Hello,

We supply science kits to a large toy brand. It reviews its range every year, and each returned toy counts against us. For next season it wants a jumping frog robot kit: a small battery-powered frog that a child of eight or older finishes building and then watches hop across the floor. We plan on 60,000 a year.

The frog should hop at least 15 mm high and 20 mm forward, on smooth indoor floors, at least once every three seconds. What makes it hop should be in plain sight, because that is what the kit teaches. It must stay within 145 mm long, 75 mm wide and 165 mm high in every position, and weigh no more than 200 g with its batteries.

It runs at 3 V on two AAA alkaline cells (IEC LR03, at most 10.5 mm in diameter and 44.5 mm long), and one set should give an hour of play. Children will put a cell in backwards, and they will hold or twist whatever moves, switched on or off. Neither may damage the toy. Switched off halfway through a movement, it must stay as it is and not jump in someone's hand.

Soldering, greasing and small mechanisms are done before packing. The child's share should need no glue and no more than a dozen screws, and left and right pieces must not go on the wrong side where that would stop it working. EN 71 and IEC 62115 apply, so fingers must be kept out of any nip, and the battery compartment must need a tool and keep hold of its screw.

The toy will be made by a plastics firm with its own toolroom, moulding and assembly lines. It regularly buys turned, die-cast, stamped and sintered parts, springs, rubber goods, fasteners, motors and electronics.

Please send us a design that we can take to tooling.

Kind regards

The designer's answer:

**1. A hop needs more power than the motor has**

I aim for a frog of 185 g and a hop of 20 mm. Lifting it takes 0.185 × 9.81 × 0.02 = 0.036 J, before friction and the jolt of picking up the feet.

Rubber bands that pull an estimated 2.7 N when released and 7.2 N when crouched store (2.7 + 7.2)/2 × 0.032 m = 0.16 J over a 32 mm stroke. They give it back in about 0.06 s, or some 2.6 W. A small 3 V motor gives at best 0.0024 N m × 1,257 rad/s ÷ 4 = 0.75 W. Legs driven directly by a crank therefore lose. The motor winds slowly and the bands throw.

**2. Toothed eyes wind the body down and let go**

A snail cam could also wind and release, but a 32 mm rise around an 8 mm shaft makes it sweep a circle over 72 mm across. A toothed sector on a rack has no such limit. With module 1 and 36 teeth to the full circle, its pitch radius is 18 mm, and it stands on a 33.5 mm drum that serves as the frog's eye. Eight teeth, with their run in and out, wind 32.1 mm in 102° of turn. The rest of the turn leaves the bands free.

One central rack would run through the gears and the battery. Two racks, 38.1 mm apart outside the body, leave the middle free and show the child how it works. A crossbar ties their tops and carries the bands.

The racks lean 16.5° forward. A 20 mm hop then carries 4 × 20 × tan 16.5° = 24 mm. The push asks for a floor friction of about 0.3; at 30° it would ask for 0.58, and the feet would slide back.

**3. Both sides must let go together**

- Both eyes sit on one shaft. Its flats are unequal, 3.3 and 2.9 mm from the axis, so each eye fits one way only.
- The rack sets the release point. Below its full teeth only a 1.1 mm web remains at the outer face, and the sector passes 0.6 mm inside it.
- The bands also pull the crossbar 3.3 N toward the nose. A skid above each eye takes this and keeps the rack off the drum.
- The sector's first and last teeth are lower than the rest, to enter and leave cleanly.

**4. Torque from motor to eyes**

At the end of a stroke the eyes need 7.2 N × 18 mm = 0.13 N m. I take 0.14 with friction.

A worm (24:1) and two 4:1 spur stages give 384:1. At efficiencies of 0.5, 0.85 and 0.85, the motor's 0.0024 N m stall torque becomes 0.33 N m at the eyes. Without one spur stage it would be 0.10 N m, and the frog would stick. At 10,500 rpm the eyes turn at 27 rpm, a hop every 2.2 s.

The motor's lasting torque gives 0.097 N m, which the end of the stroke exceeds. Over a whole turn the root mean square is only √(102/360) × 5.1 N × 0.018 m = 0.05 N m.

The worm also has to hold the bands when the switch is off. Its lead angle is 5.7°, so it needs a friction of about 0.1.

**5. When a child holds the eyes**

The output gear drives the shaft through eight ribs with 35° ramps. The spring's rate is 79,000 × 1⁴/(8 × 12³ × 2) = 2.9 N/mm. Pressed from 12.5 to 7 mm it gives 16 N, and 18 N as the ribs climb 0.8 mm. That slips at 18 N × 11.9 mm × tan 41° = 0.19 N m. Rubbing elsewhere brings it to an estimated 0.22 N m, between the working torque and the stall on fresh cells.

If the grease dries out, I estimate 0.49 N m. The last gear mesh then carries 0.49/0.0168 = 29 N. On teeth of module 0.7 and 4.8 mm width, with a form factor of 0.3, that is about 29 MPa, against yield strengths of some 60 MPa for acetal and 40 MPa for moist nylon.

**6. A slim body around an upright motor**

Laid crosswise, a size 130 motor with shaft and tags takes 37 mm. With two 1.6 mm walls, and 17.6 mm a side for racks and legs, the frog would be 75.4 mm wide before any gearcase. Upright in the middle plane, the motor is only 15.1 mm thick, and the worm turns the drive through the right angle. The frog is 67 mm wide over its screw heads.

**7. Stops and legs**

The racks alone guide the feet; thighs and shins only follow. At the top, a lug on each flank meets the end of a slot in the rack. At the bottom, the shin meets the boss under the hip, 2.1 mm past the release point.

Each pivot is a 4.8 mm journal, 0.4 mm longer than the link is thick, so a tight screw doesn't clamp the link. The ankle screw also pins the rack in the foot, which saves two screws.

**8. Cells, wires and fingers**

Two ribs through each plus contact let only a cell's pip reach the metal. The door's necked M2 screw stays captive and runs in a brass insert.

A fuse that holds 0.5 A and trips at 1 A guards against a locked motor, which draws an estimated 1.45 A. The leads run plus, fuse, switch, motor, minus. All stay inside the body, so none bends at a joint. A chevron rib under each eye guards the nip at the rack. The back also springs up toward the crossbar. With racks of 143.5 mm it would stop about 0.5 mm short of the crossbar's flanges and could catch a finger, so they are 159.5 mm long. At the top stop the centre of the flanges' rounded corner then lies 7.9 mm behind and 11.7 mm above the nearest point of the back, measured across and along the racks. That leaves √(7.9² + 11.7²) − 0.9 = 13 mm, room for a child's finger, and makes the frog 161 mm high.

Both bands are 64 mm long. With a 44 mm one over so high a crossbar, the crouch would take an estimated 10.5 N, or 0.19 N m at the eyes, and the clutch could slip.

**Making**

- 23 shapes are injection moulded, which 60,000 a year justifies. Draft is mostly 0.6 to 1°.
- ABS: shells, covers, feet, links, racks, crossbar, gearcase, battery box and door. It moulds accurately and takes thread-forming screws.
- Acetal: eyes, eye shaft, worm and second gear. Nylon: worm wheel and output gear. Each gear mesh then pairs unlike plastics.
- Contacts are stamped from 0.5 mm brass and nickel plated. Springs are coiled.
- Bought: motor, switch, fuse, capacitor, steel pins, shim ring, E-clip, insert, screws and bands.

**Assembly**

1. Press the worm on the motor and solder on the capacitor.
2. Build the clutch on the eye shaft. Set pins, gears, shaft and motor in the left gearcase with grease, and close it.
3. Fit insert, contacts and fuse to the battery box.
4. Lay each rack over its stop lug and screw the thigh cover on from inside the shell.
5. Fit gearbox, battery box and switch, solder the leads and close the shells.
6. The child puts in the cells and screws the door shut, fits crossbar, feet, shins, thighs and eyes with ten screws, then hooks on the bands.

Cells change through the belly door and bands by hand. The gearbox opens with screws.

**Check against the brief**

The model below still lacks the motor's thermal cut-out and guards at the legs, which holds up its release for tooling.

| Target | Verdict |
|---|---|
| Hop 15 mm high, 20 mm forward | To be tested; estimated 20 and 24 mm |
| A hop every 3 s | Met on fresh cells, 2.2 s; missed at 1.1 V a cell, where the load slows it to more than 2.2 × 1.5/1.1 = 3.0 s. The voltage left after an hour has to be worked out; if it is that low, the motor must be stronger |
| 145 × 75 × 165 mm | Met: 129 mm long at the lowest crouch, 67 mm wide, 161 mm high |
| 200 g | Not shown: 185 g is an estimate. The pieces' masses have to be added up and a sample weighed |
| Works in plain sight | Met: sectors, racks and bands are outside |
| Two LR03 cells, 3 V | Met: 10.8 mm for each 10.5 mm cell, 48.7 mm between contacts for 44.5 mm and the spring |
| One hour of play | To be tested; about 0.3 Ah estimated |
| Reversed cell | Met by the contact ribs, which keep its flat end 0.5 mm off the plate |
| Eyes held or twisted | Not met: on worn cells a stall can overheat the motor. The cut-out's temperature and its place have to be worked out, as has what racks, legs and stops bear from a child's hand, then the whole tested |
| Stays put when switched off | To be tested; depends on friction in the worm, whose assumed efficiency of 0.5 implies about the 0.1 needed, with nothing to spare. If it creeps, its lead angle must be smaller |
| No glue, a dozen screws | Met, ten, or eleven with the battery door's |
| Left and right not confused | Met for the feet, which take only their own racks; to be tested for the eyes, which also fit when swapped, with first and last teeth exchanged. If that spoils the hop, the shaft's ends need unlike flats |
| EN 71, IEC 62115 | Not met while that stall can overheat the motor, nor at the legs: winding down brings the shins within some 2 mm of the hip bosses and the haunches within some 6 mm of the feet. Both nips need guards. A finger's room under the crossbar, nip guard at the rack and captive screw are in place; the rest is to be tested |

Open points:

- On cells run down to 1.1 V, the motor stalls at about 0.19 N m, before the clutch slips. It then draws about 1.45 × 0.19/0.33 = 0.8 A, at which the fuse may not trip, so the motor's heating has to be tested. A thermal cut-out on the motor must end such a stall; its temperature has to be found in that test, and its room in the gearcase.
- The greased clutch's slip torque varies with friction and spring, from an estimated 0.17 to 0.32 N m. The top all but reaches the 0.33 N m stall, so the spread must be narrowed.
- The leg screws' heads overlap the link holes by only 0.25 mm a side; a pull test must show whether they need wider heads.
- The hop depends on low friction in the rack guides.

design.py (build123d, millimetres) builds the pieces and their assembly, and ends with product, the parts list, where each made piece names the folder of its shop programs. Its other words: bodies: what moves as one, the first standing still; joins: how the copies of a body hold; joints: a tree, each at 0 in the pose drawn; after: joints that move first; holds_by: the pair that keeps a setting, or hand, or load; stops: copies that meet at the end of a range; loops: pins that close a linkage; couples: gears, screws, belts and cables; springs: their two ends; cables: drawn only; order: each copy with the way it comes from, and how far; show: about six seconds of the product at work; set: formed after fitting; yearly: how many are made in a year; spec: the ratings, loads, sizes and flows of such a product; drives: what moves each axis. Part 1 of 2:

FILE: design.py
"""Jumping frog kit: the eyes wind the body down two racks against rubber bands, and let go."""

import functools
import math
from bisect import bisect
from itertools import accumulate

from build123d import *


# Pieces are drawn side on: X toward the rump, Y up, Z out of the left flank. Those of the body have their origin on the eye axis.
DRAFT = 1
FINE_DRAFT = 0.6
SHUT_OFF = 3
PLAY = 0.2  # running clearance of moulded pieces
FIT = 0.1  # a side, between moulded pieces that locate each other
LEAD_IN = 0.3

# Screws
SCREW_D, SCREW_HEAD, SCREW_HEAD_H, SCREW_L, LONG_SCREW_L = 2.9, 5.5, 2.4, 9.5, 13
SCREW_PILOT, SCREW_RELIEF, SCREW_HOLE = 2.3, 2.8, 3.1
SMALL_D, SMALL_HEAD, SMALL_HEAD_H, SMALL_L, SHORT_L = 2.2, 4.2, 1.8, 9.5, 6.5
SMALL_PILOT, SMALL_HOLE, SMALL_WELL = 1.75, 2.4, 4.6
SMALL_SEAT, SMALL_BOSS, WELL_BOSS = 4.5, 4.6, 6.8

# Skeleton. Along the racks, heights count from the ankle; across them, distances count rearward from the eye axis.
LEAN = 16.5
ANKLE_Z, ANKLE_BACK = 15, 21
RISE, RELEASED, CROUCHED, LOWEST = 93, 104.5, 72.4, 70.3  # the eye axis along the racks: as it stands, at the top stop, where the sectors let go, at the bottom stop
HIP = (28.7, -50.1)
THIGH_L, SHIN_L = 28, 41

# Body. Each row of the outline: X, Y, radius of the rounded edge, half width of the flank beside it.
WALL = 1.6
OUTLINE = [
    (-51, -2.5, 32, 16), (-49.5, 2.5, 30, 16), (-46, 7.4, 27, 15.5), (-39.5, 11.4, 21, 14.5), (-32, 14.3, 16, 13.3), (-25.5, 16.6, 12, 12.3),  # snout
    (-20, 19, 9, 11.8), (-14, 22.3, 7, 12), (-7, 25.4, 6, 13), (0.5, 26.7, 5.5, 13.5), (7.5, 25.9, 5.5, 13.5), (14, 23.6, 6, 13.3),  # brow
    (20, 20.6, 7, 13), (26, 18.4, 9, 13), (33, 16.7, 11, 13), (40, 15, 12, 13), (46.3, 12.2, 12, 12.8), (49.7, 8, 12, 12.7),  # hump
    (50.8, 2, 12, 12.7), (51.2, -4, 13, 12.9), (53, -8.3, 15, 13.2), (57.2, -12.1, 21, 13.4), (61.6, -16.8, 26, 13.8), (65.2, -22.6, 26, 14.5),  # back
    (67.7, -29, 21, 15.2), (69, -36, 19, 15.2), (67, -42.8, 17, 15.2), (62, -48.7, 13, 15.3), (55, -53.6, 10, 15.5), (46, -56.6, 9, 15.6),  # rump
    (36, -57.3, 9, 15.6), (25, -56.4, 9, 15.6), (14, -54.7, 10, 15.8), (3, -52.4, 11, 16), (-7, -49.2, 14, 16.2), (-16, -44.6, 18, 16.3),  # belly
    (-24, -39, 21, 16.3), (-30, -32, 20, 16.3), (-34.6, -24.2, 19, 16.3), (-39.3, -18.3, 21, 16.3), (-44.8, -13.4, 25, 16.2), (-49.4, -8.2, 30, 16),  # throat
]
SOCKET_Z = 12.3
SOCKET = [(17, SOCKET_Z), (18.3, 12.35), (19.5, 12.7), (20.6, 13.5), (21.5, 14.5), (22.4, 15.3)]  # radius, half width
BROW_R, BROW_Z, BROW_FADE = 23.3, 15.6, 4.5
CREASE = 0.15
LIPS = [(3.8, -3), (3.1, -0.2), (2.4, 0.55), (1.4, 0.8), (0.5, 0.6), (0, CREASE), (-0.5, 0.55), (-1.6, 0.7), (-3.2, 0.3), (-4.8, -0.8), (-6, -3)]  # across, proud
MOUTH = [(-49.5, 0.9, 1, 1), (-48, 0.2, 5, 1), (-44, -1.7, 9, 1), (-37, -6, 13, 1), (-30.4, -10.6, 15, 1), (-24, -15.5, 16, 1), (-17.5, -19.7, 16, 1),
         (-11, -22.6, 16, 1), (-3, -24, 16, 0.9), (5, -23.5, 16, 0.8), (12, -21.4, 16, 0.6), (17.5, -19, 16, 0.4)]  # X, Y, Z, width
TAIL = [(3.8, -3), (3.2, -0.4), (2.4, 0.2), (1.4, 0.55), (0.5, 0.6), (0, 0.3), (-0.3, -0.3), (-0.4, -3)]
TAIL_LINE = [(67.8, -30, 1, 1), (66.3, -28, 4.5, 1), (62.5, -23.8, 8, 1), (57, -19.3, 10.5, 1), (50, -16, 12.5, 0.9), (42, -14.8, 13.5, 0.7), (34, -14.5, 14, 0.4)]
LIMB_WALL, LIMB_DRAFT = 1.4, 2
ARM = ((-2.5, -32), (-31, -34), [(0, -0.3, 4.8, 18.8), (5, 0, 5.2, 20), (10, 1, 6, 20.2), (16, 1.6, 6.1, 18.6), (22, 1.1, 5.6, 15.5), (28.5, 0.3, 4.5, 10.6)])  # from, to; along, aside, half width, height
FINGERS = [((-25, -32.8), (-39.2, -27)), ((-24.5, -34.3), (-39.7, -35)), ((-24, -35.6), (-35.2, -42.5)), ((-22.3, -34.8), (-24.6, -45.2))]
FINGER = [(0, 3, 12.5), (0.3, 3.6, 12), (0.55, 3.7, 9.8), (0.8, 3.1, 6.4), (1.02, 2.3, 3)]  # share of its length, half width, height
FINGERTIP_R, FINGERTIP_Z = 3.5, 4.4
CHEVRON = [(16.4, -13.6), (15.1, -13.2), (11.4, -17), (12.3, -17.9), (15.1, -15.2), (15.1, -23), (16.4, -23)]  # across and along the rack
NOSE_PEG, BACK_PEG = (-29.3, 18.7), (27.9, 21.4)
PEG_D, PEG_BORE, PEG_Z, PEG_COLLAR, PEG_STEM, PEG_STEM_Z = 4.5, 2.1, 7.1, 5.2, 4.8, 1.7
RUMP_SCREW, RUMP_PILOT = (65.4, -35.5), 5.6
MOUNT_SCREW, MOUNT_SEAT = (-11, 0), 13.3  # under each eye, into the gearcase
SHELL_PINS = [(-38, -1), (-4, -42.5)]
PIN_D, PIN_L, PIN_BOSS, PIN_POST = 2, 2.8, 4.2, 3
RIB = 1.1
SKID_FROM, SKID_TO, SKID_Z, SKID_RAMP = 10, 18.5, 18.3, (0.4, 1.2)  # the bands pull each rack against a skid above the eye, which keeps it off the drum
STOP_X, STOP_W, STOP_FROM, STOP_TO, STOP_IN = 21.8, 1.5, -27, -19, 2  # the top stop: a lug on each flank runs in a slot of the rack
STOP_YIELD = 0.6  # room ahead of the lug, so that the rack can give way when tooth meets tooth

# Thigh covers
HAUNCH = [(63, -35), (61.5, -27), (56, -20.7), (47, -17), (36, -15.8), (25, -17.2), (16, -22), (10.5, -29.5), (8.7, -38), (11.3, -46.5), (18, -52.5), (28, -55.3), (39, -55.8), (49, -53.8), (57, -49.3), (61.6, -42.8)]
HAUNCH_MID, HAUNCH_Z, HAUNCH_FULL, SEAM = (36, -36), 27.3, 4.5, 0.15
COVER_SCREWS, COVER_PEG = [(49, -41), (22, -38)], (49, -28)  # the screws go in from inside the shell
COVER_SEAT, COVER_PEG_D, COVER_PEG_L, COVER_TUBE = 18.2, 3, 3.6, 5.2
GUIDE_FROM, GUIDE_TO, GUIDE_Z, GUIDE_RAIL = -29, -57.5, 18.8, 1.4

# Eyes and racks
MODULE, EYE_TEETH, PRESSURE, BACKLASH = 1, 36, 20, 0.25
SECTOR_TIPS = [17.5, 18.8, 18.8, 18.8, 18.8, 18.8, 18.8, 18]  # from the last tooth to the first, which are cut down to let the rack fall past and to enter cleanly
PITCH_R, PITCH = MODULE * EYE_TEETH / 2, math.pi * MODULE
DRUM_D, DRUM_BACK, DRUM_FACE, DRUM_RIM, DRUM_DEPTH, DRUM_WEB = 33.5, 13.2, 21.2, 1.3, 4, 1.4
SPIRAL_START, SPIRAL_LEAD, SPIRAL_SWEEP, SPIRAL_PHASE, SPIRAL_RIB = 3, 10.8, 430, -9, 0.85
HUB_D, HUB_TOP, HUB_SEAT, HUB_BACK_D = 7.4, 22.2, 20.6, 10.6
RACK_FRONT, RACK_BACK, RACK_W, RACK_Z = 17.1, 24, 5.5, 19.05
LANE_TOP = RACK_Z + RACK_W / 2 + PLAY
RACK_TOP, RACK_END, RACK_GAPS, RACK_ROOT = 149.5, -10, 18, PITCH_R + 1.25 * MODULE
PICKUP_GAP, PICKUP = 8, -6.7  # the gap that the first tooth enters, counted from the top, and its place against the eye axis when released
AHEAD = 2 * PITCH
TOP_GAP = RELEASED + PICKUP + PICKUP_GAP * PITCH
# Below LAST_GAP only a web of the teeth is left, at the outer face, and the sector passes beside it.
# So the sectors let go at CROUCHED, above the bottom stop, however low the body stood when they took hold
LAST_GAP, RELIEF_FLOOR, RELIEF_END, RACK_WEB = 14, 68, 61, 1.1
SECTOR_FACE = RACK_Z + RACK_W / 2 - RACK_WEB - 3 * PLAY
RACK_KEY = (1.5, 2, 2)  # a notch at its lower end fits its own foot only: across, along, wide
RACK_EDGE, RACK_TIP = 0.5, 0.25
RACK_POCKET = (3.1, 6, 1.1)
BAR_AT = 145.3  # at the top stop, the flanges below it stay a finger's room, 13 mm, off the back
BAR_H, BAR_T, BAR_BOSS, BAR_BOSS_T, BAR_SEAT = 7.2, 3.2, 8, 4.4, 3.4
FLANGE_Z, FLANGE_T, FLANGE_FRONT, FLANGE_BACK, FLANGE_LOW, FLANGE_TOP = 4.7, 1.5, 21.5, 28, 138, 150.4  # the flanges keep the bands in
SADDLE_FRONT, SHOULDER_Z = 23, 8.2
BAND_D = 1.3

# Legs
LINK_T, LINK_EDGE, PIVOT_D, PIVOT_BOSS, PIVOT_SEAT = 2, 0.4, 4.8, 8, 31.2
PIVOT_HOLE = PIVOT_D + PLAY
THIGH_Z = PIVOT_SEAT - PLAY - LINK_T
SHIN_Z = THIGH_Z - PLAY - LINK_T
HIP_BOSS, KNEE_BOSS_Z = 7, 20.2
THIGH_SHAPE = [(-8.7, 0), (-6.6, 5.4), (-1.5, 8.6), (9, 10.1), (20, 9.1), (28, 6.5), (32.5, 3.8), (34.1, 0)]
THIGH_HOLES = [(5.6, 5.8, 4.8), (13.5, 5.9, 4.6), (21.3, 4.9, 4.4)]
THIGH_SLOT = (6, 22.6, 1.8)
SHIN_W, SHIN_EYE, SHIN_SLOT = 8.4, 9.6, (6, 35, 2.2)

# Feet: X toward the heel, Z up, origin on the floor under the ankle
FOOT_W, FOOT_WALL, HEEL_X, TOE_X, WELT, FOOT_LEAN, FOOT_STEP, FOOT_EDGE = 23.4, 1.5, 15, -100.5, 4.8, 2.5, 0.2, 1.8
INSTEP = [(HEEL_X, 9.3), (0, 9.5), (-12.6, 10.1), (-23, 11.1), (-36, 13), (-49, 15.6), (-62, 18.5), (-71, 20.3), (-80, 21.1), (-87.5, 20.3), (-94, 18), (-98, 15.2)]
MOUND_BASE, MOUND_TOP, MOUND_UP = (8.6, -14, 8.6, -6.2, 10), (-5, 4.4, -5.2, 4.1), 1.4  # Z, from and to in X and Y; the top is square to the rack
MOUND_EDGE, LUG_R, LUG_T = 1, 4.3, 3
HEEL_PEG_X, HEEL_PEG_Y, HEEL_PEG_D, HEEL_PEG_TOP = 10.5, 7, 4, 14
FOOT_RIBS, FOOT_RIB = [-22, -48, -74], 1
SOCKET_LOW = 3

# Gear train, 384 : 1
FINE, COARSE, FINE_BACKLASH, CENTRE_PLAY = 0.5, 0.7, 0.1, 0.08  # the last stage has the coarse module
PINION, WORM_WHEEL, WHEEL, OUTPUT_WHEEL = 12, 24, 48, 48
SHIFT = 0.3  # of the pinions' profile, in modules; their wheels have as much less
WORM_D, WORM_FROM, WORM_L, WORM_BACKLASH, WORM_GRIP = 5, 3.4, 7, 0.03, 0.04
RATIO = WORM_WHEEL * WHEEL / PINION * OUTPUT_WHEEL / PINION
FIRST_STACK, SECOND_STACK = (-1.4, 1.4, 6.3), (6.3, 3.4, -4.4)  # the wheel's face, its back, the pinion's end
AXLE_D, AXLE_L, AXLE_BORE, AXLE_BOSS = 2, 16, 2.15, 4.4
SHAFT_D, SHAFT_SHOULDER, SHAFT_END = 8, 12.7, 16
KEY_FLATS, KEY_GRIP = (-3.3, 2.9), 0.02  # unequal, so that an eye fits one way only; its screw draws it tight on their taper, which times the two sectors

# Slip clutch: a spring presses the output gear's grooves on the ribs of the shaft's flange
CLUTCH_FACE, CLUTCH_IN, CLUTCH_OUT, CLUTCH_WEB = -3.8, 10.6, 13.4, 1.4
CLUTCH_RIBS, CLUTCH_RIB_W, CLUTCH_LIFT, CLUTCH_RAMP = 8, 3.2, 0.8, 35
OUTPUT_STACK, OUTPUT_RIM, OUTPUT_HUB = (-4.2, 0.6), 14, 10.6
COIL_D, COIL_WIRE, COIL_TURNS, COIL_FITTED, COIL_FREE = 13, 1, 2, 7, 12.5
COIL_SEAT = CLUTCH_FACE + CLUTCH_LIFT + CLUTCH_WEB
WASHER_D, WASHER_T, WASHER_Z = 14, 0.5, COIL_SEAT + COIL_FITTED  # DIN 988
CLIP_D, CLIP_T, CLIP_MOUTH, GROOVE_D, GROOVE_W = 12, 0.7, 5.2, 6, 0.75  # DIN 6799, size 6
GROOVE_END = WASHER_Z + WASHER_T + CLIP_T

# Motor and gearcase
MOTOR_AT = (31, -18.3)  # middle of its front; the shaft points down
MOTOR_D, MOTOR_FLATS, MOTOR_L, MOTOR_CAP, MOTOR_TAG_L, MOTOR_TAG_X = 20.1, 15.1, 25, 5, 3, 6.6  # size 130
MOTOR_SHAFT_D, MOTOR_SHAFT_L, MOTOR_BOSS, MOTOR_BOSS_H = 2, 9, 6.1, 1.6
CASE_R, CASE_BACK, CASE_LOW, CASE_TOP, CASE_LUG = 19.5, 42.9, -33.6, 8.3, 7.4
CASE_ROOM, CASE_WALL, CASE_BEARING, CASE_MOUNT = 7.65, 1.4, 11, 5.5
CASE_Z = CASE_ROOM + CASE_WALL
CASE_SCREWS = [(-22.3, 0), (38.2, -27.5)]  # the first one is in the lug
CASE_PEG, CASE_PEG_D, CASE_PEG_L = (31, -6), 3, 2.2
BLACK_X, RED_X, FORKS_Y, FORK_L, FORK_H = 24.4, 35.4, (-11.5, 2), 3, 1.3  # forks on the right half hold the motor's leads

# Two AAA cells (IEC LR03, 10.5 x 44.5 at most), their box and door
CELL_D, CELL_L, CELL_Y, CELL_Z = 10.3, 44.3, -40.6, 5.4
PLATE_T, PLATE_W, PLATE_H, TAG_W, TAG_L, TAG_EYE = 0.5, 9.4, 9.6, 3.2, 5, 1
TAB_W, TAB_CURL = 1.5, 0.3  # tabs pass through the roof, and are curled over onto the end wall
GUARD_AT, GUARD_W, GUARD_L, GUARD_PROUD, GUARD_SLOT = 2.6, 0.9, 3.9, 0.5, 1.2  # two ribs stand through each plus contact, so that only a cell's pip reaches it
SIGN_L, SIGN_W, SIGN_DEEP, SIGN_IN = 4, 1, 0.3, 8  # plus and minus, in the bay's roof
TERMINAL = [0], [0], [(PLATE_W - TAB_W) / 2], [-GUARD_AT, GUARD_AT]  # the places of its cells, solder tags, tabs and slots
BRIDGE = [-CELL_Z, CELL_Z], [], [-CELL_Z, CELL_Z], [CELL_Z - GUARD_AT, CELL_Z + GUARD_AT]
SPRING_D, SPRING_WIRE, SPRING_COILS, SPRING_FITTED, SPRING_FREE = 5.5, 0.5, 4, 4.4, 7
BAY_FRONT, BAY_Z, BAY_H, BOX_WALL = 3.2, 10.8, 10.8, 1.2
BAY_BACK = BAY_FRONT + CELL_L + SPRING_FITTED + 2 * PLATE_T
BAY_LOW, BAY_TOP = CELL_Y - BAY_H / 2, CELL_Y + BAY_H / 2
DOOR = [(2.8, 0), (3.4, BAY_Z), (52.7, BAY_Z), (60.5, 3.8), (60.8, 0)]  # X, Z
DOOR_TAB, DOOR_TAB_W, DOOR_TAB_T, DOOR_TAB_Y = 1.6, 6, 1.3, -49.8  # the tab lies between a sill of the shells and a lug of the box
DOOR_SCREW_X, DOOR_SEAT, DOOR_WEB, DOOR_HOLE = 56, -50.1, 1, 1.7  # the screw's thread is driven through the web once; then its neck keeps it in the door (IEC 62115)
CAPTIVE_D, CAPTIVE_PITCH, CAPTIVE_L, CAPTIVE_THREAD, CAPTIVE_NECK, CAPTIVE_HEAD, CAPTIVE_HEAD_H = 2, 0.4, 8, 3, 1.4, 4, 1.6
INSERT_D, INSERT_L, INSERT_HOLE_L, INSERT_BOSS = 3, 4, 5.2, 6

# Slide switch, fuse and capacitor
SWITCH_AT, SWITCH_SLOPE, SWITCH_SUNK = (57.2, -11.8), 44, 2.2
SWITCH_L, SWITCH_W, SWITCH_H, SWITCH_PINS, SWITCH_PIN_L = 12.7, 6.9, 8, 4.7, 3.2
KNOB_L, KNOB_W, KNOB_H, KNOB_ROOM, SWITCH_TRAVEL = 4, 3, 4, 0.5, 4
FUSE_D, FUSE_T, FUSE_PITCH, FUSE_LEG, FUSE_WIRE = 6.9, 3, 5.1, 7.5, 0.5
FUSE_AT = Vector(BAY_BACK - 2 * PLATE_T, BAY_TOP + TAG_L - (TAG_W + TAG_EYE - FUSE_WIRE) / 2, CELL_Z)
CAPACITOR_D, CAPACITOR_T, CAPACITOR_LEAD, LEAD_D = 4.5, 2.4, 0.5, 1.1


def tan(degrees):
    return math.tan(math.radians(degrees))


def polar(r, degrees):
    return Vector(r, 0).rotate(Axis.Z, degrees)


def heading(v):
    return math.degrees(math.atan2(v.Y, v.X))


def elbow(a, first, b, second):
    """Where a link from a meets one from b, on the left of the way from a to b."""
    span = (b - a).length
    return a + polar(first, heading(b - a) + math.degrees(math.acos((first**2 + span**2 - second**2) / (2 * first * span))))


def centres(module, wheel):
    return module * (wheel + PINION) / 2 + CENTRE_PLAY


FIRST_AXLE = Vector(MOTOR_AT) - Vector((WORM_D + FINE * WORM_WHEEL) / 2 + CENTRE_PLAY, WORM_FROM + WORM_L / 2)
SECOND_AXLE = elbow(FIRST_AXLE, centres(FINE, WHEEL), Vector(0, 0), centres(COARSE, OUTPUT_WHEEL))
AXLES = [(FIRST_AXLE, FIRST_STACK), (SECOND_AXLE, SECOND_STACK)]
ALONG_RACK = Rot(0, 0, LEAN)
ON_BACK = Pos(SWITCH_AT) * Rot(0, 0, -SWITCH_SLOPE)  # X down the back, Y out of it


# Drafted features


def post(at, d, z0, z1, draft=FINE_DRAFT):
    """A round post or hole, d across at z0; it narrows toward z1, or widens if the draft is negative."""
    base = Plane((*tuple(at)[:2], z0), z_dir=(0, 0, z1 - z0))
    high = abs(z1 - z0)
    return Solid.make_cone(d / 2, d / 2 - high * tan(draft), high, base) if draft else Solid.make_cylinder(d / 2, high, base)


def spigot(at, d, z0, z1, draft=FINE_DRAFT):
    """A post with a lead-in at its tip."""
    neck = z1 - math.copysign(LEAD_IN, z1 - z0)
    return post(at, d, z0, neck, draft) + post(at, d - 2 * abs(neck - z0) * tan(draft), neck, z1, 45)


def bore(at, d, mouth, floor, draft=FINE_DRAFT):
    """A hole with a lead-in at its mouth."""
    neck = mouth + math.copysign(LEAD_IN, floor - mouth)
    return post(at, d, neck, floor, draft) + post(at, d, neck, mouth, -45)


def pilot(at, d, mouth, floor):
    """A cored hole, d across at half its depth."""
    return bore(at, d + abs(floor - mouth) * tan(FINE_DRAFT), mouth, floor)


def pivot_pilot(at, mouth, root, floor):
    """The hole for a pivot's screw: the thread barely marks the thin journal, and holds in the boss behind it."""
    return post(at, SCREW_RELIEF, mouth, root) + post(at, SCREW_PILOT + 0.05, root, floor)


def drafted(face, z0, z1, draft=FINE_DRAFT):
    """The same for any outline of lines and arcs."""
    prism = Solid.extrude(Pos(0, 0, z0) * face, (0, 0, z1 - z0))
    walls = [f for f in prism.faces() if abs(f.normal_at().Z) < 0.5]
    return prism.draft(walls, Plane((0, 0, z0), z_dir=(0, 0, z1 - z0)), draft) if draft else prism


def polygon(corners):
    return Face(Wire.make_polygon(corners))


def pad(x0, x1, y0, y1, z0, z1, draft=FINE_DRAFT):
    return drafted(polygon([(x0, y0), (x1, y0), (x1, y1), (x0, y1)]), z0, z1, draft)


def right_hand(left):
    with BuildPart() as right:
        add(left.mirror(Plane.XY))
    return right.part


# Sculpted bodies


def quarter(p, q):
    """A quarter of a superellipse, from its crown (0, 1) to its foot (1, 0)."""
    turns = [k * math.pi / 400 for k in range(1, 200)]
    return [(0, 1), *((math.sin(t) ** (2 / p), math.cos(t) ** (2 / q)) for t in turns), (1, 0)]


def spread(line, count, first=None):
    """Points along a polyline at even steps, or at steps that grow from the first one."""
    run = [0, *accumulate((b - a).length for a, b in zip(line, line[1:]))]
    even = count * first if first else run[-1]
    ease = lambda f: (1 - math.cos(0.75 * math.pi * f)) / (1 - math.cos(0.75 * math.pi))
    spots = [even * k / count + (run[-1] - even) * ease(k / count) for k in range(count)]
    return [line[i := bisect(run, s) - 1] + (line[i + 1] - line[i]) * ((s - run[i]) / (run[i + 1] - run[i])) for s in spots] + [line[-1]]


def inset(outline, by):
    points = [Vector(row[:2]) for row in outline]
    ways = [((p - a).normalized() + (b - p).normalized()).normalized() for a, p, b in zip(points[-1:] + points, points, points[1:] + points[:1])]
    side = math.copysign(1, sum(p.cross(w).Z for p, w in zip(points, ways)))
    return [p + Vector(-w.Y, w.X) * by * side for p, w in zip(points, ways)]


def ring_loft(spokes):
    """A solid through the closed rings that join the spokes' points, from the foot to the crown."""
    rings = [Edge.make_spline(list(ring), periodic=True, parameters=list(range(len(ring) + 1))) for ring in zip(*spokes)]
    return Solid.make_loft([Wire([ring]) for ring in rings[::-1]])


@functools.cache
def flank(wall=0):
    """Half of the body with its eye socket and brow; with a wall, the room inside."""
    spokes = []
    for rim, (_, _, edge, half) in zip(inset(OUTLINE, wall), OUTLINE):
        run, half, brow, below = rim.length - BROW_R, half - wall, BROW_Z - 1.3 * wall, 0.3 * wall
        line = [Vector(r, z - wall - (z - SOCKET_Z) * 0.1 * wall) for r, z in SOCKET]
        for u, v in quarter(max(2, 2 * run / (edge - wall)), max(2, 2 * half / (edge - wall))):
            z = v * (below + half + (brow - half) * math.exp(-((u * run / BROW_FADE) ** 2)))
            line.append(Vector(BROW_R + u * (run - z * tan(2.5)), z - below))
        spokes.append([rim.normalized() * p.X + Vector(0, 0, p.Y) for p in spread(line, 24, first=1.05)])
    return ring_loft(spokes)


@functools.cache
def haunch(wall=0):
    """The thigh's bulge, down to the middle plane; with a wall, the room inside."""
    mid, top, below = Vector(HAUNCH_MID), HAUNCH_Z - wall, 0.3 * wall
    line = [Vector(20 * u * (1 - 0.025 * v), (top + below) * v - below) for u, v in quarter(2, HAUNCH_FULL) if u > 0.03]
    return ring_loft([[mid + (rim - mid) * (p.X / 20) + Vector(0, 0, p.Y) for p in spread(line, 18)] for rim in inset(HAUNCH, wall)])


def limb(start, end, rows, wall=0):
    """An arm or finger in relief, with a round root: arched sections on the middle plane along the line from start to end."""
    frame = Pos(start) * Rot(0, 0, heading(Vector(end) - Vector(start)))
    rows = [(x, aside, half - wall, top - 1.2 * wall) for x, aside, half, top in rows]
    (_, aside, half, top), last = rows[0], rows[-1]
    root = [(wall + half * (1 - math.sqrt(1 - f * f)), aside, half * f, top - half * (1 - f)) for f in (0.2, 0.5, 0.8)]
    rows = root + [r for r in rows[1:-1] if r[0] > half] + [(last[0] - wall, *last[1:])]
    width = Edge.make_spline([Vector(x, half, top) for x, _, half, top in rows])
    sway = Edge.make_spline([Vector(x, aside) for x, aside, _, _ in rows], parameters=[r[0] for r in rows])
    sections = []
    for k in range(13):
        x, half, top = width @ (k / 12)
        aside = (sway @ min(max((x - rows[0][0]) / (rows[-1][0] - rows[0][0]), 0), 1)).Y
        side = [Vector(x, aside + half + (top - half + 1) * tan(LIMB_DRAFT), -1), Vector(x, aside + half, top - half)]
        over = [Vector(x, 2 * aside - p.Y, p.Z) for p in side]
        lean = (side[1] - side[0]).normalized()
        crown = Edge.make_tangent_arc(side[1], lean, over[1])
        sections.append(frame * Wire([Edge.make_line(*side), crown, Edge.make_line(over[1], over[0]), Edge.make_line(over[0], side[0])]))
    return Solid.make_loft(sections)


def finger(root, tip, wall=0):
    long = (Vector(tip) - Vector(root)).length
    return limb(root, tip, [(share * long, 0, half, top) for share, half, top in FINGER], wall)


def fingertip():
    with BuildPart() as tip:
        with BuildSketch(Plane.XZ):
            with BuildLine():
                lean = polar(FINGERTIP_R, 3)
                ThreePointArc((0, FINGERTIP_Z), polar(FINGERTIP_R, 45) + Vector(0, FINGERTIP_Z - FINGERTIP_R), side := lean + Vector(0, FINGERTIP_Z - FINGERTIP_R))
                Polyline(side, (side.X + (side.Y + 0.5) * tan(3), -0.5), (0, -0.5), (0, FINGERTIP_Z))
            make_face()
        revolve(axis=Axis.Z)
    return tip.part


def bead(line, profile):
    """A lip that runs over the flank along a line, from the middle plane; the profile has a crease where it is 0 across."""
    skin = flank().faces().sort_by(SortBy.AREA)[-1]
    spots = [skin.closest_points(Vector(row[:3]))[0] for row in line]
    spots[0] = Vector(spots[0].X, spots[0].Y, 0.01)
    path = Edge.make_spline([Vector(spots[1].X, spots[1].Y, -spots[1].Z), *spots])
    begin, count, sections = path.param_at_point(spots[0]) - 0.5 / path.length, 2 * len(line), []
    crease = [across for across, _ in profile].index(0)
    for k in range(count):
        at = begin + (1 - begin) * k / (count - 1)
        spot, way = path @ at, path % at
        normal = skin.normal_at(skin.closest_points(Vector(spot.X, spot.Y, max(spot.Z, 0.1)))[0])
        normal = (normal - way * normal.dot(way)).normalized() * math.copysign(1, normal.Z)
        up = normal.cross(way) * math.copysign(1, normal.cross(way).Y)
        wide = line[k // 2][3] if k % 2 == 0 or k == count - 1 else (line[k // 2][3] + line[k // 2 + 1][3]) / 2
        points = [spot + up * across * wide + normal * (min(proud, CREASE + (proud - CREASE) * wide) - 0.9 * (k == count - 1)) for across, proud in profile]
        knots = list(range(len(points)))
        sections.append(Wire([Edge.make_spline(points[: crease + 1], parameters=knots[: crease + 1]), Edge.make_spline(points[crease:], parameters=knots[crease:]), Edge.make_line(points[-1], points[0])]))
    return Solid.make_loft(sections)


# Body


def box_room(grow, z0, z1, draft=FINE_DRAFT):
    """The battery box's place between the shells."""
    reach = BOX_WALL + grow
    return pad(BAY_FRONT - reach, BAY_BACK + reach, BAY_LOW - grow, BAY_TOP + reach, z0, z1, draft)


def switch_room(grow, z0, z1, draft=FINE_DRAFT, top=0):
    return ON_BACK * pad(-SWITCH_L / 2 - grow, SWITCH_L / 2 + grow, -SWITCH_SUNK - SWITCH_H - grow, -SWITCH_SUNK + top, z0, z1, draft)


def knob_slot():
    half = (KNOB_L + SWITCH_TRAVEL) / 2 + KNOB_ROOM
    return ON_BACK * pad(-half, half, -SWITCH_SUNK - 0.5, 3, KNOB_W / 2 + KNOB_ROOM, -1, -FINE_DRAFT)


def doorway(grow=0, top=BAY_LOW - 0.1):
    """The opening in the belly, over both shells."""
    plan = [(x + grow * (1 if x > 30 else -1), z + grow * bool(z)) for x, z in DOOR]
    corners = [(x, top, z) for x, z in plan] + [(x, top, -z) for x, z in plan[-2:0:-1]]
    return Solid.extrude(polygon(corners), (0, -20, 0))


def rack_lane(bottom=5):
    """The rack's way through the thigh cover."""
    grow = PLAY + 0.05
    return ALONG_RACK * pad(RACK_FRONT - grow, RACK_BACK + grow, -70, -15, LANE_TOP, bottom, -SHUT_OFF)  # the sides lean, as the mould shuts on them


def skid():
    """The rack's front guide, with a ramp at each end for its teeth."""
    face, (back, ramp) = RACK_FRONT - FIT, SKID_RAMP
    corners = [(face - back, SKID_FROM), (face, SKID_FROM + ramp), (face, SKID_TO - ramp), (face - back, SKID_TO), (face - GUIDE_RAIL, SKID_TO), (face - GUIDE_RAIL, SKID_FROM + ramp)]
    return ALONG_RACK * drafted(polygon(corners), SKID_Z, SOCKET_Z - 0.5, -FINE_DRAFT)


def stop_lug():
    """The end of the rack's slot lands on it squarely."""
    return ALONG_RACK * pad(STOP_X - STOP_W / 2, STOP_X + STOP_W / 2, STOP_FROM, STOP_TO, RACK_Z - RACK_W / 2 + STOP_IN, SOCKET_Z, -FINE_DRAFT)


def fuse_seat():
    """Two ribs and a floor between them, in which the fuse lies loose."""
    x, y, z = FUSE_AT + Vector(FUSE_LEG, FUSE_PITCH / 2)
    half = FUSE_D / 2 + PLAY
    ribs = [pad(x - 2, x + 1.5, low, low + RIB, z - FUSE_T / 4, 16, -FINE_DRAFT) for low in (y - half - RIB, y + half)]
    return [*ribs, pad(x - RIB, x, y - half - 0.5, y + half + 0.5, z + FUSE_T / 2 + PLAY, 16, -FINE_DRAFT)]


@functools.cache
def shell_outside():
    with BuildPart() as outside:
        add(flank())
        add(bead(MOUTH, LIPS))
        add(bead(TAIL_LINE, TAIL))
        add(limb(*ARM))
        for root, tip in FINGERS:
            add(finger(root, tip))
            add(Pos(tip) * fingertip())
        split(bisect_by=Plane.XY)
        for at in (NOSE_PEG, BACK_PEG):  # T-pegs for the bands
            add(post(at, PEG_D, 0, PEG_Z))
            add(post(at, PEG_COLLAR, 0, PEG_STEM_Z, 0))
            add(pad(at[0] - PEG_STEM / 2, at[0] + PEG_STEM / 2, at[1] - 4.6, at[1], 0, PEG_STEM_Z, 0))
        add(ALONG_RACK * drafted(polygon(CHEVRON), RACK_Z + RACK_W / 2, SOCKET_Z - 0.5, -FINE_DRAFT))
        add([skid(), stop_lug()])
        add(post(MOUNT_SCREW, SMALL_BOSS + 2 * WALL, MOUNT_SEAT, SOCKET_Z - 0.5, -FINE_DRAFT))
        for face, way in ((RACK_FRONT - PLAY, -1), (RACK_BACK + PLAY, 1)):  # the rack's guide
            add(ALONG_RACK * pad(*sorted((face, face + way * GUIDE_RAIL)), GUIDE_TO, GUIDE_FROM, BROW_Z - 1.5, GUIDE_Z))
        add(ALONG_RACK * pad(ANKLE_BACK - 1.2, ANKLE_BACK + 0.2, GUIDE_TO, GUIDE_FROM, RACK_Z - RACK_W / 2 - PLAY, BROW_Z - 1.5, -FINE_DRAFT))
        for at in COVER_SCREWS:
            add(post(at, WELL_BOSS + 0.4, COVER_SEAT, SOCKET_Z, -FINE_DRAFT))
        add(post(COVER_PEG, COVER_PEG_D + 1, COVER_SEAT, SOCKET_Z, -FINE_DRAFT))
        add(spigot(COVER_PEG, COVER_PEG_D, COVER_SEAT, COVER_SEAT + COVER_PEG_L))
    return outside.part


@functools.cache
def shell_room():
    """What the core leaves hollow, less the ribs that hold gearcase, battery box and switch."""
    with BuildPart() as room:
        add(flank(WALL))
        add(limb(*ARM, LIMB_WALL))
        for root, tip in FINGERS:
            add(finger(root, tip, LIMB_WALL))
        add(post(MOUNT_SCREW, SMALL_BOSS + 2 * FIT, MOUNT_SEAT - WALL, CASE_Z, -FINE_DRAFT))
        add(pad(0, DOOR[0][0] + 1, DOOR_TAB_Y - 2, DOOR_TAB_Y - FIT, DOOR_TAB_W / 2 + 0.5, -1, -FINE_DRAFT), mode=Mode.SUBTRACT)  # the sill for the door's tab
        add(post((0, 0), CASE_BEARING + 2.6, CASE_Z + 0.1, 16, -FINE_DRAFT), mode=Mode.SUBTRACT)
        add(post(CASE_PEG, CASE_PEG_D + 2.4, CASE_Z + 0.1, 16, -FINE_DRAFT), mode=Mode.SUBTRACT)
        add(bore(CASE_PEG, CASE_PEG_D + 2 * FIT, CASE_Z + 0.1, CASE_Z + CASE_PEG_L + 0.4))
        add(box_room(0.2 + RIB, BAY_Z - 0.6, 16, -FINE_DRAFT) - box_room(0.25, 0, 17), mode=Mode.SUBTRACT)
        for x in (BAY_FRONT + 10, BAY_BACK - 12):
            add(pad(x, x + RIB, BAY_LOW - 0.5, BAY_TOP + BOX_WALL + 0.5, BAY_Z + BOX_WALL + 0.1, 16, -FINE_DRAFT), mode=Mode.SUBTRACT)
        for at in COVER_SCREWS:
            add(post(at, SMALL_WELL, COVER_SEAT - WALL, CASE_Z, -FINE_DRAFT))
        add(switch_room(0.1 + RIB, 1.5, 16, -FINE_DRAFT, top=1), mode=Mode.SUBTRACT)
        add(switch_room(0.1, SWITCH_W / 2 + 0.1, -0.4, -FINE_DRAFT, top=0.1))
        add(ON_BACK * pad(-SWITCH_L / 2 + 0.3, SWITCH_L / 2 - 0.3, -SWITCH_SUNK - SWITCH_H + 0.3, 3, 1, 17, FINE_DRAFT) & flank(WALL + 0.05))
    return room.part


def shell(right):
    with BuildPart() as room:
        add(shell_room())
        add(post(RUMP_SCREW, SMALL_BOSS, -1, 16, -FINE_DRAFT), mode=Mode.SUBTRACT)
        if right:
            add(post(RUMP_SCREW, WELL_BOSS, SMALL_SEAT - WALL, 16, -FINE_DRAFT), mode=Mode.SUBTRACT)
        else:
            add(fuse_seat(), mode=Mode.SUBTRACT)
        for at in SHELL_PINS:
            add(post(at, PIN_POST if right else PIN_BOSS, -1, 16, -FINE_DRAFT), mode=Mode.SUBTRACT)
    with BuildPart() as half:
        add(shell_outside())
        add(room.part, mode=Mode.SUBTRACT)
        add(box_room(0.25, 0, BAY_Z + BOX_WALL + 0.1), mode=Mode.SUBTRACT)
        add(doorway(), mode=Mode.SUBTRACT)
        add(knob_slot(), mode=Mode.SUBTRACT)
        add(bore((0, 0), CASE_BEARING + 2 * FIT, CASE_Z + 0.1, SOCKET_Z + 1), mode=Mode.SUBTRACT)
        for at in (NOSE_PEG, BACK_PEG):
            add(post(at, PEG_BORE, PEG_Z, PEG_STEM_Z - 0.5), mode=Mode.SUBTRACT)
        for at, seat in [(MOUNT_SCREW, MOUNT_SEAT), *[(at, COVER_SEAT) for at in COVER_SCREWS]]:
            add(post(at, SMALL_HOLE, seat - WALL - 0.5, seat + 0.5, 0), mode=Mode.SUBTRACT)
        if right:
            add(post(RUMP_SCREW, SMALL_HOLE, SMALL_SEAT, 0, -FINE_DRAFT), mode=Mode.SUBTRACT)
            add(post(RUMP_SCREW, SMALL_WELL, SMALL_SEAT, 16, -FINE_DRAFT), mode=Mode.SUBTRACT)
            add([spigot(at, PIN_D, 0, -PIN_L) for at in SHELL_PINS])
        else:
            add(pilot(RUMP_SCREW, SMALL_PILOT, 0, RUMP_PILOT), mode=Mode.SUBTRACT)
            add([bore(at, PIN_D + 2 * FIT, 0, SOCKET_Z - WALL) for at in SHELL_PINS], mode=Mode.SUBTRACT)
    return half.part


def make_left_shell():
    return shell(right=False)


def make_right_shell():
    return right_hand(shell(right=True))


def cover_seat():
    """The flank that the thigh cover's rim follows, a seam's width proud."""
    return Pos(0, 0, SEAM) * flank()


@functools.cache
def make_left_thigh_cover():
    with BuildPart() as room:
        add(haunch(WALL))
        for at in COVER_SCREWS:
            add(post(at, SMALL_BOSS, COVER_SEAT, HAUNCH_Z, -FINE_DRAFT) - pilot(at, SMALL_PILOT, COVER_SEAT, HAUNCH_Z), mode=Mode.SUBTRACT)
        add(post(COVER_PEG, COVER_TUBE, COVER_SEAT, HAUNCH_Z, -FINE_DRAFT) - bore(COVER_PEG, COVER_PEG_D + 2 * FIT, COVER_SEAT, HAUNCH_Z), mode=Mode.SUBTRACT)
        add(ALONG_RACK * pad(ANKLE_BACK - 1.1, ANKLE_BACK + 0.1, -70, -15, LANE_TOP - 1, HAUNCH_Z, -FINE_DRAFT), mode=Mode.SUBTRACT)  # bears on the rack
        add(post(HIP, HIP_BOSS - 1, GUIDE_Z + 1, HAUNCH_Z, -FINE_DRAFT), mode=Mode.SUBTRACT)
    with BuildPart() as cover:
        add(haunch())
        add(post(HIP, HIP_BOSS, THIGH_Z - PLAY, BROW_Z, -FINE_DRAFT) - haunch(WALL / 2))
        add(post(HIP, PIVOT_D, THIGH_Z - PLAY, PIVOT_SEAT))
        add(room.part, mode=Mode.SUBTRACT)
        add(cover_seat(), mode=Mode.SUBTRACT)
        split(bisect_by=Plane.XY.offset(1))
        add(doorway(0.3), mode=Mode.SUBTRACT)
        add(rack_lane(), mode=Mode.SUBTRACT)
        add(pivot_pilot(HIP, PIVOT_SEAT, THIGH_Z - PLAY, GUIDE_Z + 2.1), mode=Mode.SUBTRACT)
    return cover.part


def make_right_thigh_cover():
    return right_hand(make_left_thigh_cover())


# Gears


def tooth(module, teeth, backlash, tip, shift=0):
    """One involute flank of the tooth that lies on +X: radius and half angle at its foot, its middle and its tip."""
    pitch, root = module * teeth / 2, module * (teeth / 2 - 1.25 + shift)
    base = pitch * math.cos(math.radians(PRESSURE))
    involute = lambda r: math.tan(a := math.acos(base / r)) - a
    start = max(base, root)
    half = (module * (math.pi / 2 + 2 * shift * tan(PRESSURE)) - backlash) / (2 * pitch) + involute(pitch)
    return root, [(r, math.degrees(half - involute(r))) for r in (start, (start + tip) / 2, tip)]


def tooth_edges(root, side, angle):
    rise, fall = [polar(r, angle - a) for r, a in side], [polar(r, angle + a) for r, a in side[::-1]]
    feet = polar(root, angle - side[0][1]), polar(root, angle + side[0][1])
    crown = [Edge.make_three_point_arc(*rise), Edge.make_three_point_arc(rise[2], polar(side[2][0], angle), fall[0]), Edge.make_three_point_arc(*fall)]
    return [Edge.make_line(feet[0], rise[0]), *crown, Edge.make_line(fall[2], feet[1])] if root < side[0][0] else crown


def gear(module, teeth, shift, z0, z1):
    root, side = tooth(module, teeth, FINE_BACKLASH / 2, module * (teeth / 2 + 1 + shift), shift)
    step, foot, edges = 360 / teeth, side[0][1], []
    for k in range(teeth):
        edges += tooth_edges(root, side, k * step)
        edges.append(Edge.make_three_point_arc(*(polar(root, k * step + a) for a in (foot, step / 2, step - foot))))
    return drafted(Face(Wire(edges)), z0, z1, 0)


def compound_wheel(teeth, shift, pinion_module, stack):
    face, back, end = stack
    with BuildPart() as wheel:
        add(gear(FINE, teeth, shift, face, back))
        add(gear(pinion_module, PINION, SHIFT, back, end))
        for mouth in (face, end):
            add(bore((0, 0), AXLE_BORE, mouth, back, 0), mode=Mode.SUBTRACT)
    return wheel.part


def make_worm_wheel():
    return compound_wheel(WORM_WHEEL, 0, FINE, FIRST_STACK)


def make_second_wheel():
    return compound_wheel(WHEEL, -SHIFT, COARSE, SECOND_STACK)


def shaft_r(z):
    """The eye shaft narrows from its flange toward both ends; it has its full size under the washer."""
    return SHAFT_D / 2 - (z - WASHER_Z) * tan(FINE_DRAFT)


def flats(z0, z1, grow=0, draft=FINE_DRAFT):
    return pad(KEY_FLATS[0] - grow, KEY_FLATS[1] + grow, -SHAFT_D, SHAFT_D, z0, z1, draft)


def clutch_ribs(inner, outer, grow=0):
    with BuildPart(mode=Mode.PRIVATE) as rib:
        with BuildSketch(Plane.YZ.offset(inner).shift_origin((inner, 0, CLUTCH_FACE))):
            Trapezoid(CLUTCH_RIB_W + 2 * grow, CLUTCH_LIFT + grow, CLUTCH_RAMP, align=(Align.CENTER, Align.MIN))
        extrude(amount=outer - inner)
    return [place * rib.part for place in PolarLocations(0, CLUTCH_RIBS).local_locations]


def make_eye_shaft():
    back, ribs = CLUTCH_FACE - CLUTCH_WEB, clutch_ribs(CLUTCH_IN, CLUTCH_OUT - 0.2)
    neck = SHAFT_END - LEAD_IN
    with BuildPart() as shaft:
        with BuildSketch(Plane.XZ):
            Polygon((0, -SHAFT_END), (shaft_r(neck) - LEAD_IN, -SHAFT_END), (shaft_r(neck), -neck), (shaft_r(-back), back), (CLUTCH_OUT - CLUTCH_WEB * tan(FINE_DRAFT), back),
                    (CLUTCH_OUT, CLUTCH_FACE), (shaft_r(CLUTCH_FACE), CLUTCH_FACE), (shaft_r(neck), neck), (shaft_r(neck) - LEAD_IN, SHAFT_END), (0, SHAFT_END), align=None)
        revolve(axis=Axis.Z)
        add(ribs)
        groove = GROOVE_END - GROOVE_W, GROOVE_END
        add(post((0, 0), SHAFT_D + 1, *groove, 0) - post((0, 0), GROOVE_D, *groove, 0), mode=Mode.SUBTRACT)
        for way in (1, -1):
            end = way * SHAFT_SHOULDER, way * (SHAFT_END + 1)
            add(post((0, 0), SHAFT_D + 1, *end, 0) - flats(*end), mode=Mode.SUBTRACT)
            add(bore((0, 0), SCREW_PILOT + 0.1, way * SHAFT_END, CLUTCH_FACE), mode=Mode.SUBTRACT)
    return shaft.part


def make_output_wheel():
    """It turns freely on the eye shaft, but for the clutch."""
    low, high = OUTPUT_STACK
    web, grooves = COIL_SEAT - CLUTCH_WEB, clutch_ribs(CLUTCH_IN - 0.5, CLUTCH_OUT + 0.2, 0.05)
    with BuildPart() as wheel:
        add(gear(COARSE, OUTPUT_WHEEL, -SHIFT, low, high))
        add(post((0, 0), 2 * OUTPUT_RIM, high, COIL_SEAT, SHUT_OFF), mode=Mode.SUBTRACT)
        add(post((0, 0), 2 * OUTPUT_RIM, low, CLUTCH_FACE, SHUT_OFF), mode=Mode.SUBTRACT)
        add(post((0, 0), 2 * CLUTCH_IN, CLUTCH_FACE, web, SHUT_OFF), mode=Mode.SUBTRACT)
        add(grooves, mode=Mode.SUBTRACT)
        add(post((0, 0), OUTPUT_HUB, COIL_SEAT, high))
        add(bore((0, 0), SHAFT_D + 2 * PLAY, web, high), mode=Mode.SUBTRACT)
    return wheel.part


def coil(d, wire, fitted):
    with BuildPart() as spring:
        with BuildSketch():
            Circle(d / 2)
            Circle(d / 2 - wire, mode=Mode.SUBTRACT)
        extrude(amount=fitted)
    return spring.part


def make_clutch_spring():
    return coil(COIL_D, COIL_WIRE, COIL_FITTED)


def make_worm():
    """One start, right hand; the thread's crest lies on +X at Z = 0."""
    lead, tip, root = math.pi * FINE, WORM_D / 2 + FINE, WORM_D / 2 - 1.2 * FINE
    half = lambda r: 360 / lead * (lead / 4 - WORM_BACKLASH / 2 - (r - WORM_D / 2) * tan(PRESSURE))
    radii = [tip + (root - tip) * k / 8 for k in range(9)]
    with BuildPart() as worm:
        with BuildSketch() as section:
            with BuildLine():
                ThreePointArc(polar(tip, -half(tip)), polar(tip, 0), polar(tip, half(tip)))
                Spline(*[polar(r, half(r)) for r in radii])
                ThreePointArc(polar(root, half(root)), polar(root, 180), polar(root, -half(root)))
                Spline(*[polar(r, -half(r)) for r in radii[::-1]])
            make_face()
        turn = Solid.extrude_linear_with_rotation(section.face(), (0, 0, 0), (0, 0, WORM_L / 9), 360 * WORM_L / 9 / lead)
        add([Pos(0, 0, k * WORM_L / 9) * Rot(0, 0, 360 * k * WORM_L / 9 / lead) * turn for k in range(9)])
        add(post((0, 0), MOTOR_SHAFT_D - WORM_GRIP, 0, WORM_L, 0), mode=Mode.SUBTRACT)
    return worm.part


def case_outline(less=0):
    """Round the output gear, the second gear and the motor; the outer one has the lug."""
    back, low, top = CASE_BACK - less, CASE_LOW + less, CASE_TOP - less
    with BuildSketch() as outline:
        Polygon((SECOND_AXLE.X, low), (back, low), (back, top), (SECOND_AXLE.X, top), align=None)
        for y, r in ((low, 5), (top, 2.8)):
            fillet(outline.vertices().sort_by_distance((back, y, 0))[0], r - less)
        Circle(CASE_R - less)
        with Locations(SECOND_AXLE):
            Circle(SECOND_AXLE.Y - low)
        if not less:
            with Locations(CASE_SCREWS[0]):
                Circle(CASE_LUG / 2)
    return outline.face()

def gearcase(right):
    """Half of the gearcase. The motor lies in it on its flat."""
    x, y = MOTOR_AT
    half = MOTOR_D / 2 + FIT
    thrust = PLAY + (CLUTCH_WEB - CLUTCH_FACE if right else GROOVE_END)
    with BuildPart() as case:
        add(drafted(case_outline(), 0, CASE_Z))
        add(drafted(case_outline(CASE_WALL), 0, CASE_ROOM), mode=Mode.SUBTRACT)
        add(spigot((0, 0), CASE_BEARING, CASE_Z, SOCKET_Z))
        add(post((0, 0), CASE_BEARING, thrust, CASE_ROOM, -FINE_DRAFT))
        add(spigot(CASE_PEG, CASE_PEG_D, CASE_Z, CASE_Z + CASE_PEG_L))
        add(post(MOUNT_SCREW, SMALL_BOSS, CASE_MOUNT, CASE_ROOM, -FINE_DRAFT))
        add(spigot(MOUNT_SCREW, SMALL_BOSS, CASE_Z, MOUNT_SEAT - WALL))
        add(pilot(MOUNT_SCREW, SMALL_PILOT, MOUNT_SEAT - WALL, CASE_MOUNT), mode=Mode.SUBTRACT)
        if right:
            prongs = [(at + way * (LEAD_D + RIB) / 2, along) for at in (BLACK_X, RED_X) for along in FORKS_Y for way in (1, -1)]
            add([pad(u - RIB / 2, u + RIB / 2, v - FORK_L / 2, v + FORK_L / 2, CASE_Z, CASE_Z + FORK_H) for u, v in prongs])
        add(pad(x, x + half + 0.8, y - 0.1 - RIB, y - 0.1, 0, CASE_ROOM, -FINE_DRAFT))  # the motor's front wall
        add(pad(x - half + 2.5, x, y - 0.1 - RIB, y - 0.1, FIRST_STACK[1] + 0.4, CASE_ROOM, -FINE_DRAFT))  # low, where the worm wheel passes
        add(pad(x - half - RIB, x - half, y + 8, y + MOTOR_L + 0.6, 0, CASE_ROOM, -FINE_DRAFT))  # its side wall
        for at, stack in AXLES:
            reach = (-min(stack) if right else max(stack)) + 0.15
            add(post(at, AXLE_BOSS, reach, CASE_ROOM, -FINE_DRAFT))
            add(pilot(at, AXLE_D + 0.08, reach, AXLE_L / 2 + 0.1), mode=Mode.SUBTRACT)
        for at in CASE_SCREWS:
            if right:
                add(post(at, WELL_BOSS, 1, CASE_ROOM, -FINE_DRAFT))
                add(post(at, SMALL_BOSS + 1.5 * FIT, 0, 2, 0), mode=Mode.SUBTRACT)
                add(post(at, SMALL_HOLE, SMALL_SEAT, 0, -FINE_DRAFT), mode=Mode.SUBTRACT)
                add(post(at, SMALL_WELL, SMALL_SEAT, CASE_Z, -FINE_DRAFT), mode=Mode.SUBTRACT)
            else:
                add(post(at, SMALL_BOSS, -2, 0, 0))
                add(post(at, SMALL_BOSS, 0, CASE_ROOM, -FINE_DRAFT))
                add(pilot(at, SMALL_PILOT, -2, CASE_ROOM), mode=Mode.SUBTRACT)
        add(bore((0, 0), SHAFT_D + PLAY, thrust, SOCKET_Z), mode=Mode.SUBTRACT)
        with BuildSketch(Plane.XZ.offset(-y)):
            with Locations((x, 0)):
                Circle(MOTOR_BOSS / 2 + 0.05)
        extrude(amount=2, mode=Mode.SUBTRACT)
        with BuildSketch(Plane.XZ.offset(-y - MOTOR_L)):
            with Locations((x, 0)):
                Circle(MOTOR_BOSS / 2 + 0.05)
            with Locations((x - MOTOR_TAG_X, 0), (x + MOTOR_TAG_X, 0)):
                Rectangle(2.6, 3.6)
        extrude(amount=-2, mode=Mode.SUBTRACT)
    return case.part


def make_left_gearcase():
    return gearcase(right=False)


def make_right_gearcase():
    return right_hand(gearcase(right=True))


# Eyes, racks and crossbar


@functools.cache
def make_left_eye():
    """The middle of the sector and the bore's deeper flat lie on +X."""
    r, floor = DRUM_D / 2, DRUM_FACE - DRUM_DEPTH
    web, lean = floor - DRUM_WEB, (DRUM_FACE - DRUM_BACK) * tan(FINE_DRAFT)
    hub_end = SHAFT_SHOULDER + 0.1
    with BuildPart() as spiral:
        turns = [SPIRAL_SWEEP * k / 30 for k in range(31)]
        for z, wide in ((floor, SPIRAL_RIB + 2 * DRUM_DEPTH * tan(FINE_DRAFT)), (DRUM_FACE, SPIRAL_RIB)):
            with BuildSketch(Plane.XY.offset(z)):
                with BuildLine():
                    sides = [Spline(*[polar(SPIRAL_START + SPIRAL_LEAD * a / 360 + off, SPIRAL_PHASE + SPIRAL_SWEEP - a) for a in turns]) for off in (-wide / 2, wide / 2)]
                    for end in (0, 1):
                        Line(sides[0] @ end, sides[1] @ end)
                make_face()
        loft(ruled=True)
        add(post((0, 0), HUB_D - 0.8, floor, DRUM_FACE, 0), mode=Mode.SUBTRACT)
    rib = spiral.part
    with BuildPart() as eye:
        with BuildSketch(Plane.XZ):
            Polygon((SCREW_HOLE / 2, hub_end), (HUB_BACK_D / 2, hub_end), (HUB_BACK_D / 2 + lean, web), (r - DRUM_RIM - lean, web), (r - DRUM_RIM, DRUM_BACK), (r, DRUM_BACK),
                    (r - lean, DRUM_FACE), (r - DRUM_RIM, DRUM_FACE), (r - DRUM_RIM - lean, floor), (HUB_D / 2 + lean, floor), (HUB_D / 2, HUB_TOP),
                    (SCREW_HEAD / 2 + 0.1, HUB_TOP), (SCREW_HEAD / 2 + 0.1, HUB_SEAT), (SCREW_HOLE / 2, HUB_SEAT), align=None)
        revolve(axis=Axis.Z)
        add(post((0, 0), 2 * (shaft_r(hub_end) + FIT), hub_end, SHAFT_END) & flats(hub_end, SHAFT_END, -KEY_GRIP), mode=Mode.SUBTRACT)
        add(post((0, 0), SHAFT_D + FIT, hub_end + LEAD_IN, hub_end, -45) & flats(hub_end + LEAD_IN, hub_end, 0, -45), mode=Mode.SUBTRACT)
        for k, tip in enumerate(SECTOR_TIPS):
            angle = (k - (len(SECTOR_TIPS) - 1) / 2) * 360 / EYE_TEETH
            root, side = tooth(MODULE, EYE_TEETH, BACKLASH / 2, tip)
            edges = tooth_edges(root - 0.5, side, angle)
            add(drafted(Face(Wire([*edges, Edge.make_line(edges[-1] @ 1, edges[0] @ 0)])), DRUM_BACK, SECTOR_FACE, 0))
        for turn in (0, 180):
            add(Rot(0, 0, turn) * rib)
    return eye.part


def make_right_eye():
    return right_hand(make_left_eye())


@functools.cache
def make_left_rack():
    """X is across the rack from the eye axis, Y along it from the ankle, Z outward. The mould parts at the teeth's roots."""
    root, half, clear = RACK_ROOT, RACK_W / 2, RACK_FRONT - 0.1
    gap = lambda x: PITCH / 4 + BACKLASH / 4 - (x - PITCH_R) * tan(PRESSURE)
    wide, high, deep = RACK_POCKET
    with BuildSketch() as notch:
        side = [(clear, gap(RACK_FRONT) + RACK_TIP), (RACK_FRONT, gap(RACK_FRONT) + RACK_TIP), (RACK_FRONT, gap(RACK_FRONT)), (root, gap(root))]
        Polygon(*[(x, -y) for x, y in side], *side[::-1], align=None)
        fillet(notch.vertices().filter_by(lambda v: abs(abs(v.Y) - gap(RACK_FRONT)) < 0.01), RACK_TIP)
    with BuildPart() as rack:
        with BuildSketch(Plane.XZ.offset(-RACK_END)):
            front, back = half - (root - RACK_FRONT) * tan(FINE_DRAFT), half - (RACK_BACK - root) * tan(FINE_DRAFT)
            Polygon((RACK_FRONT, -front), (root, -half), (RACK_BACK, -back), (RACK_BACK, back), (root, half), (RACK_FRONT, front), align=None)
        extrude(amount=RACK_END - RACK_TOP)
        fillet(rack.edges().filter_by(lambda e: abs(e.center().X - root) > 0.01 and e.center().Y > RACK_END + 1), RACK_EDGE)
        with BuildSketch():
            with Locations([(0, TOP_GAP - k * PITCH) for k in range(RACK_GAPS)]):
                add(notch.sketch)
        extrude(amount=RACK_W, both=True, mode=Mode.SUBTRACT)
        with BuildSketch(Plane.XY.offset(half - RACK_WEB)):
            last = TOP_GAP - LAST_GAP * PITCH
            Polygon((clear, RELIEF_END), (root, RELIEF_FLOOR), (root, last), (clear, last), align=None)
        extrude(amount=-RACK_W, mode=Mode.SUBTRACT)
        add([rack_key(FIT), rack_slot()], mode=Mode.SUBTRACT)
        with BuildSketch(Plane.YZ.offset(RACK_FRONT)):
            with Locations((BAR_AT, 0)):
                Rectangle(high, wide)
        extrude(amount=deep, mode=Mode.SUBTRACT)
        with Locations(Plane.YZ.offset(RACK_BACK)):
            with Locations((BAR_AT, 0)):
                Hole(SCREW_PILOT / 2)
        with Locations((ANKLE_BACK, 0, 0)):
            Hole(SCREW_PILOT / 2)
    return rack.part


def make_right_rack():
    return right_hand(make_left_rack())


def rack_slot():
    """In the rack's inner face, for the shell's lug; its lower end lies past the bottom stop."""
    return pad(STOP_X - STOP_W / 2 - STOP_YIELD, STOP_X + STOP_W / 2 + PLAY, LOWEST + STOP_FROM - 1, RELEASED + STOP_TO, STOP_IN + PLAY - RACK_W / 2, -RACK_W, -FINE_DRAFT)


def rack_key(grow=0):
    """The block in the corner of the foot's socket, in the rack's coordinates."""
    across, along, wide = RACK_KEY
    return pad(RACK_FRONT - 0.5, RACK_FRONT + across + grow, RACK_END - 0.5, RACK_END + along + grow, RACK_W / 2 - wide - grow, RACK_W / 2 + 0.5, 0)


def make_crossbar():
    """In the racks' coordinates; the mould parts at its face toward them."""
    behind = Plane.YZ.offset(RACK_BACK)
    with BuildPart() as bar:
        with BuildSketch(behind):
            with Locations((BAR_AT, 0)):
                Rectangle(BAR_H, 2 * RACK_Z)
        extrude(amount=BAR_T, taper=DRAFT)
        fillet(bar.faces().sort_by(Axis.X)[-1].edges().filter_by(Axis.Z), 1.6)
        with BuildSketch(behind):
            with Locations((BAR_AT, RACK_Z), (BAR_AT, -RACK_Z)):
                Circle(BAR_BOSS / 2)
        extrude(amount=BAR_BOSS_T, taper=DRAFT)
        with BuildSketch(behind):
            with Locations((BAR_AT, 0)):
                Rectangle(BAR_H, 2 * SHOULDER_Z)
        extrude(amount=SADDLE_FRONT - RACK_BACK)
        fillet(bar.faces().sort_by(Axis.X)[0].edges().filter_by(Axis.Z), 0.9)
        with BuildSketch(behind) as cheeks:
            with Locations([((FLANGE_LOW + FLANGE_TOP) / 2, way * (FLANGE_Z + FLANGE_T / 2)) for way in (1, -1)]):
                Rectangle(FLANGE_TOP - FLANGE_LOW, FLANGE_T)
        extrude(cheeks.sketch, FLANGE_BACK - RACK_BACK, taper=FINE_DRAFT)
        extrude(cheeks.sketch, FLANGE_FRONT - RACK_BACK)
        fillet(bar.edges().filter_by(Axis.Z).filter_by(lambda e: abs(e.center().Y - BAR_AT) > BAR_BOSS / 2 + 0.5 and abs(e.center().X - RACK_BACK) > 1), 0.9)
        with Locations(Plane.YZ.offset(RACK_BACK + BAR_BOSS_T)):
            with Locations((BAR_AT, RACK_Z), (BAR_AT, -RACK_Z)):
                CounterBoreHole(SCREW_HOLE / 2, SCREW_HEAD / 2 + FIT, BAR_BOSS_T - BAR_SEAT)
    return bar.part
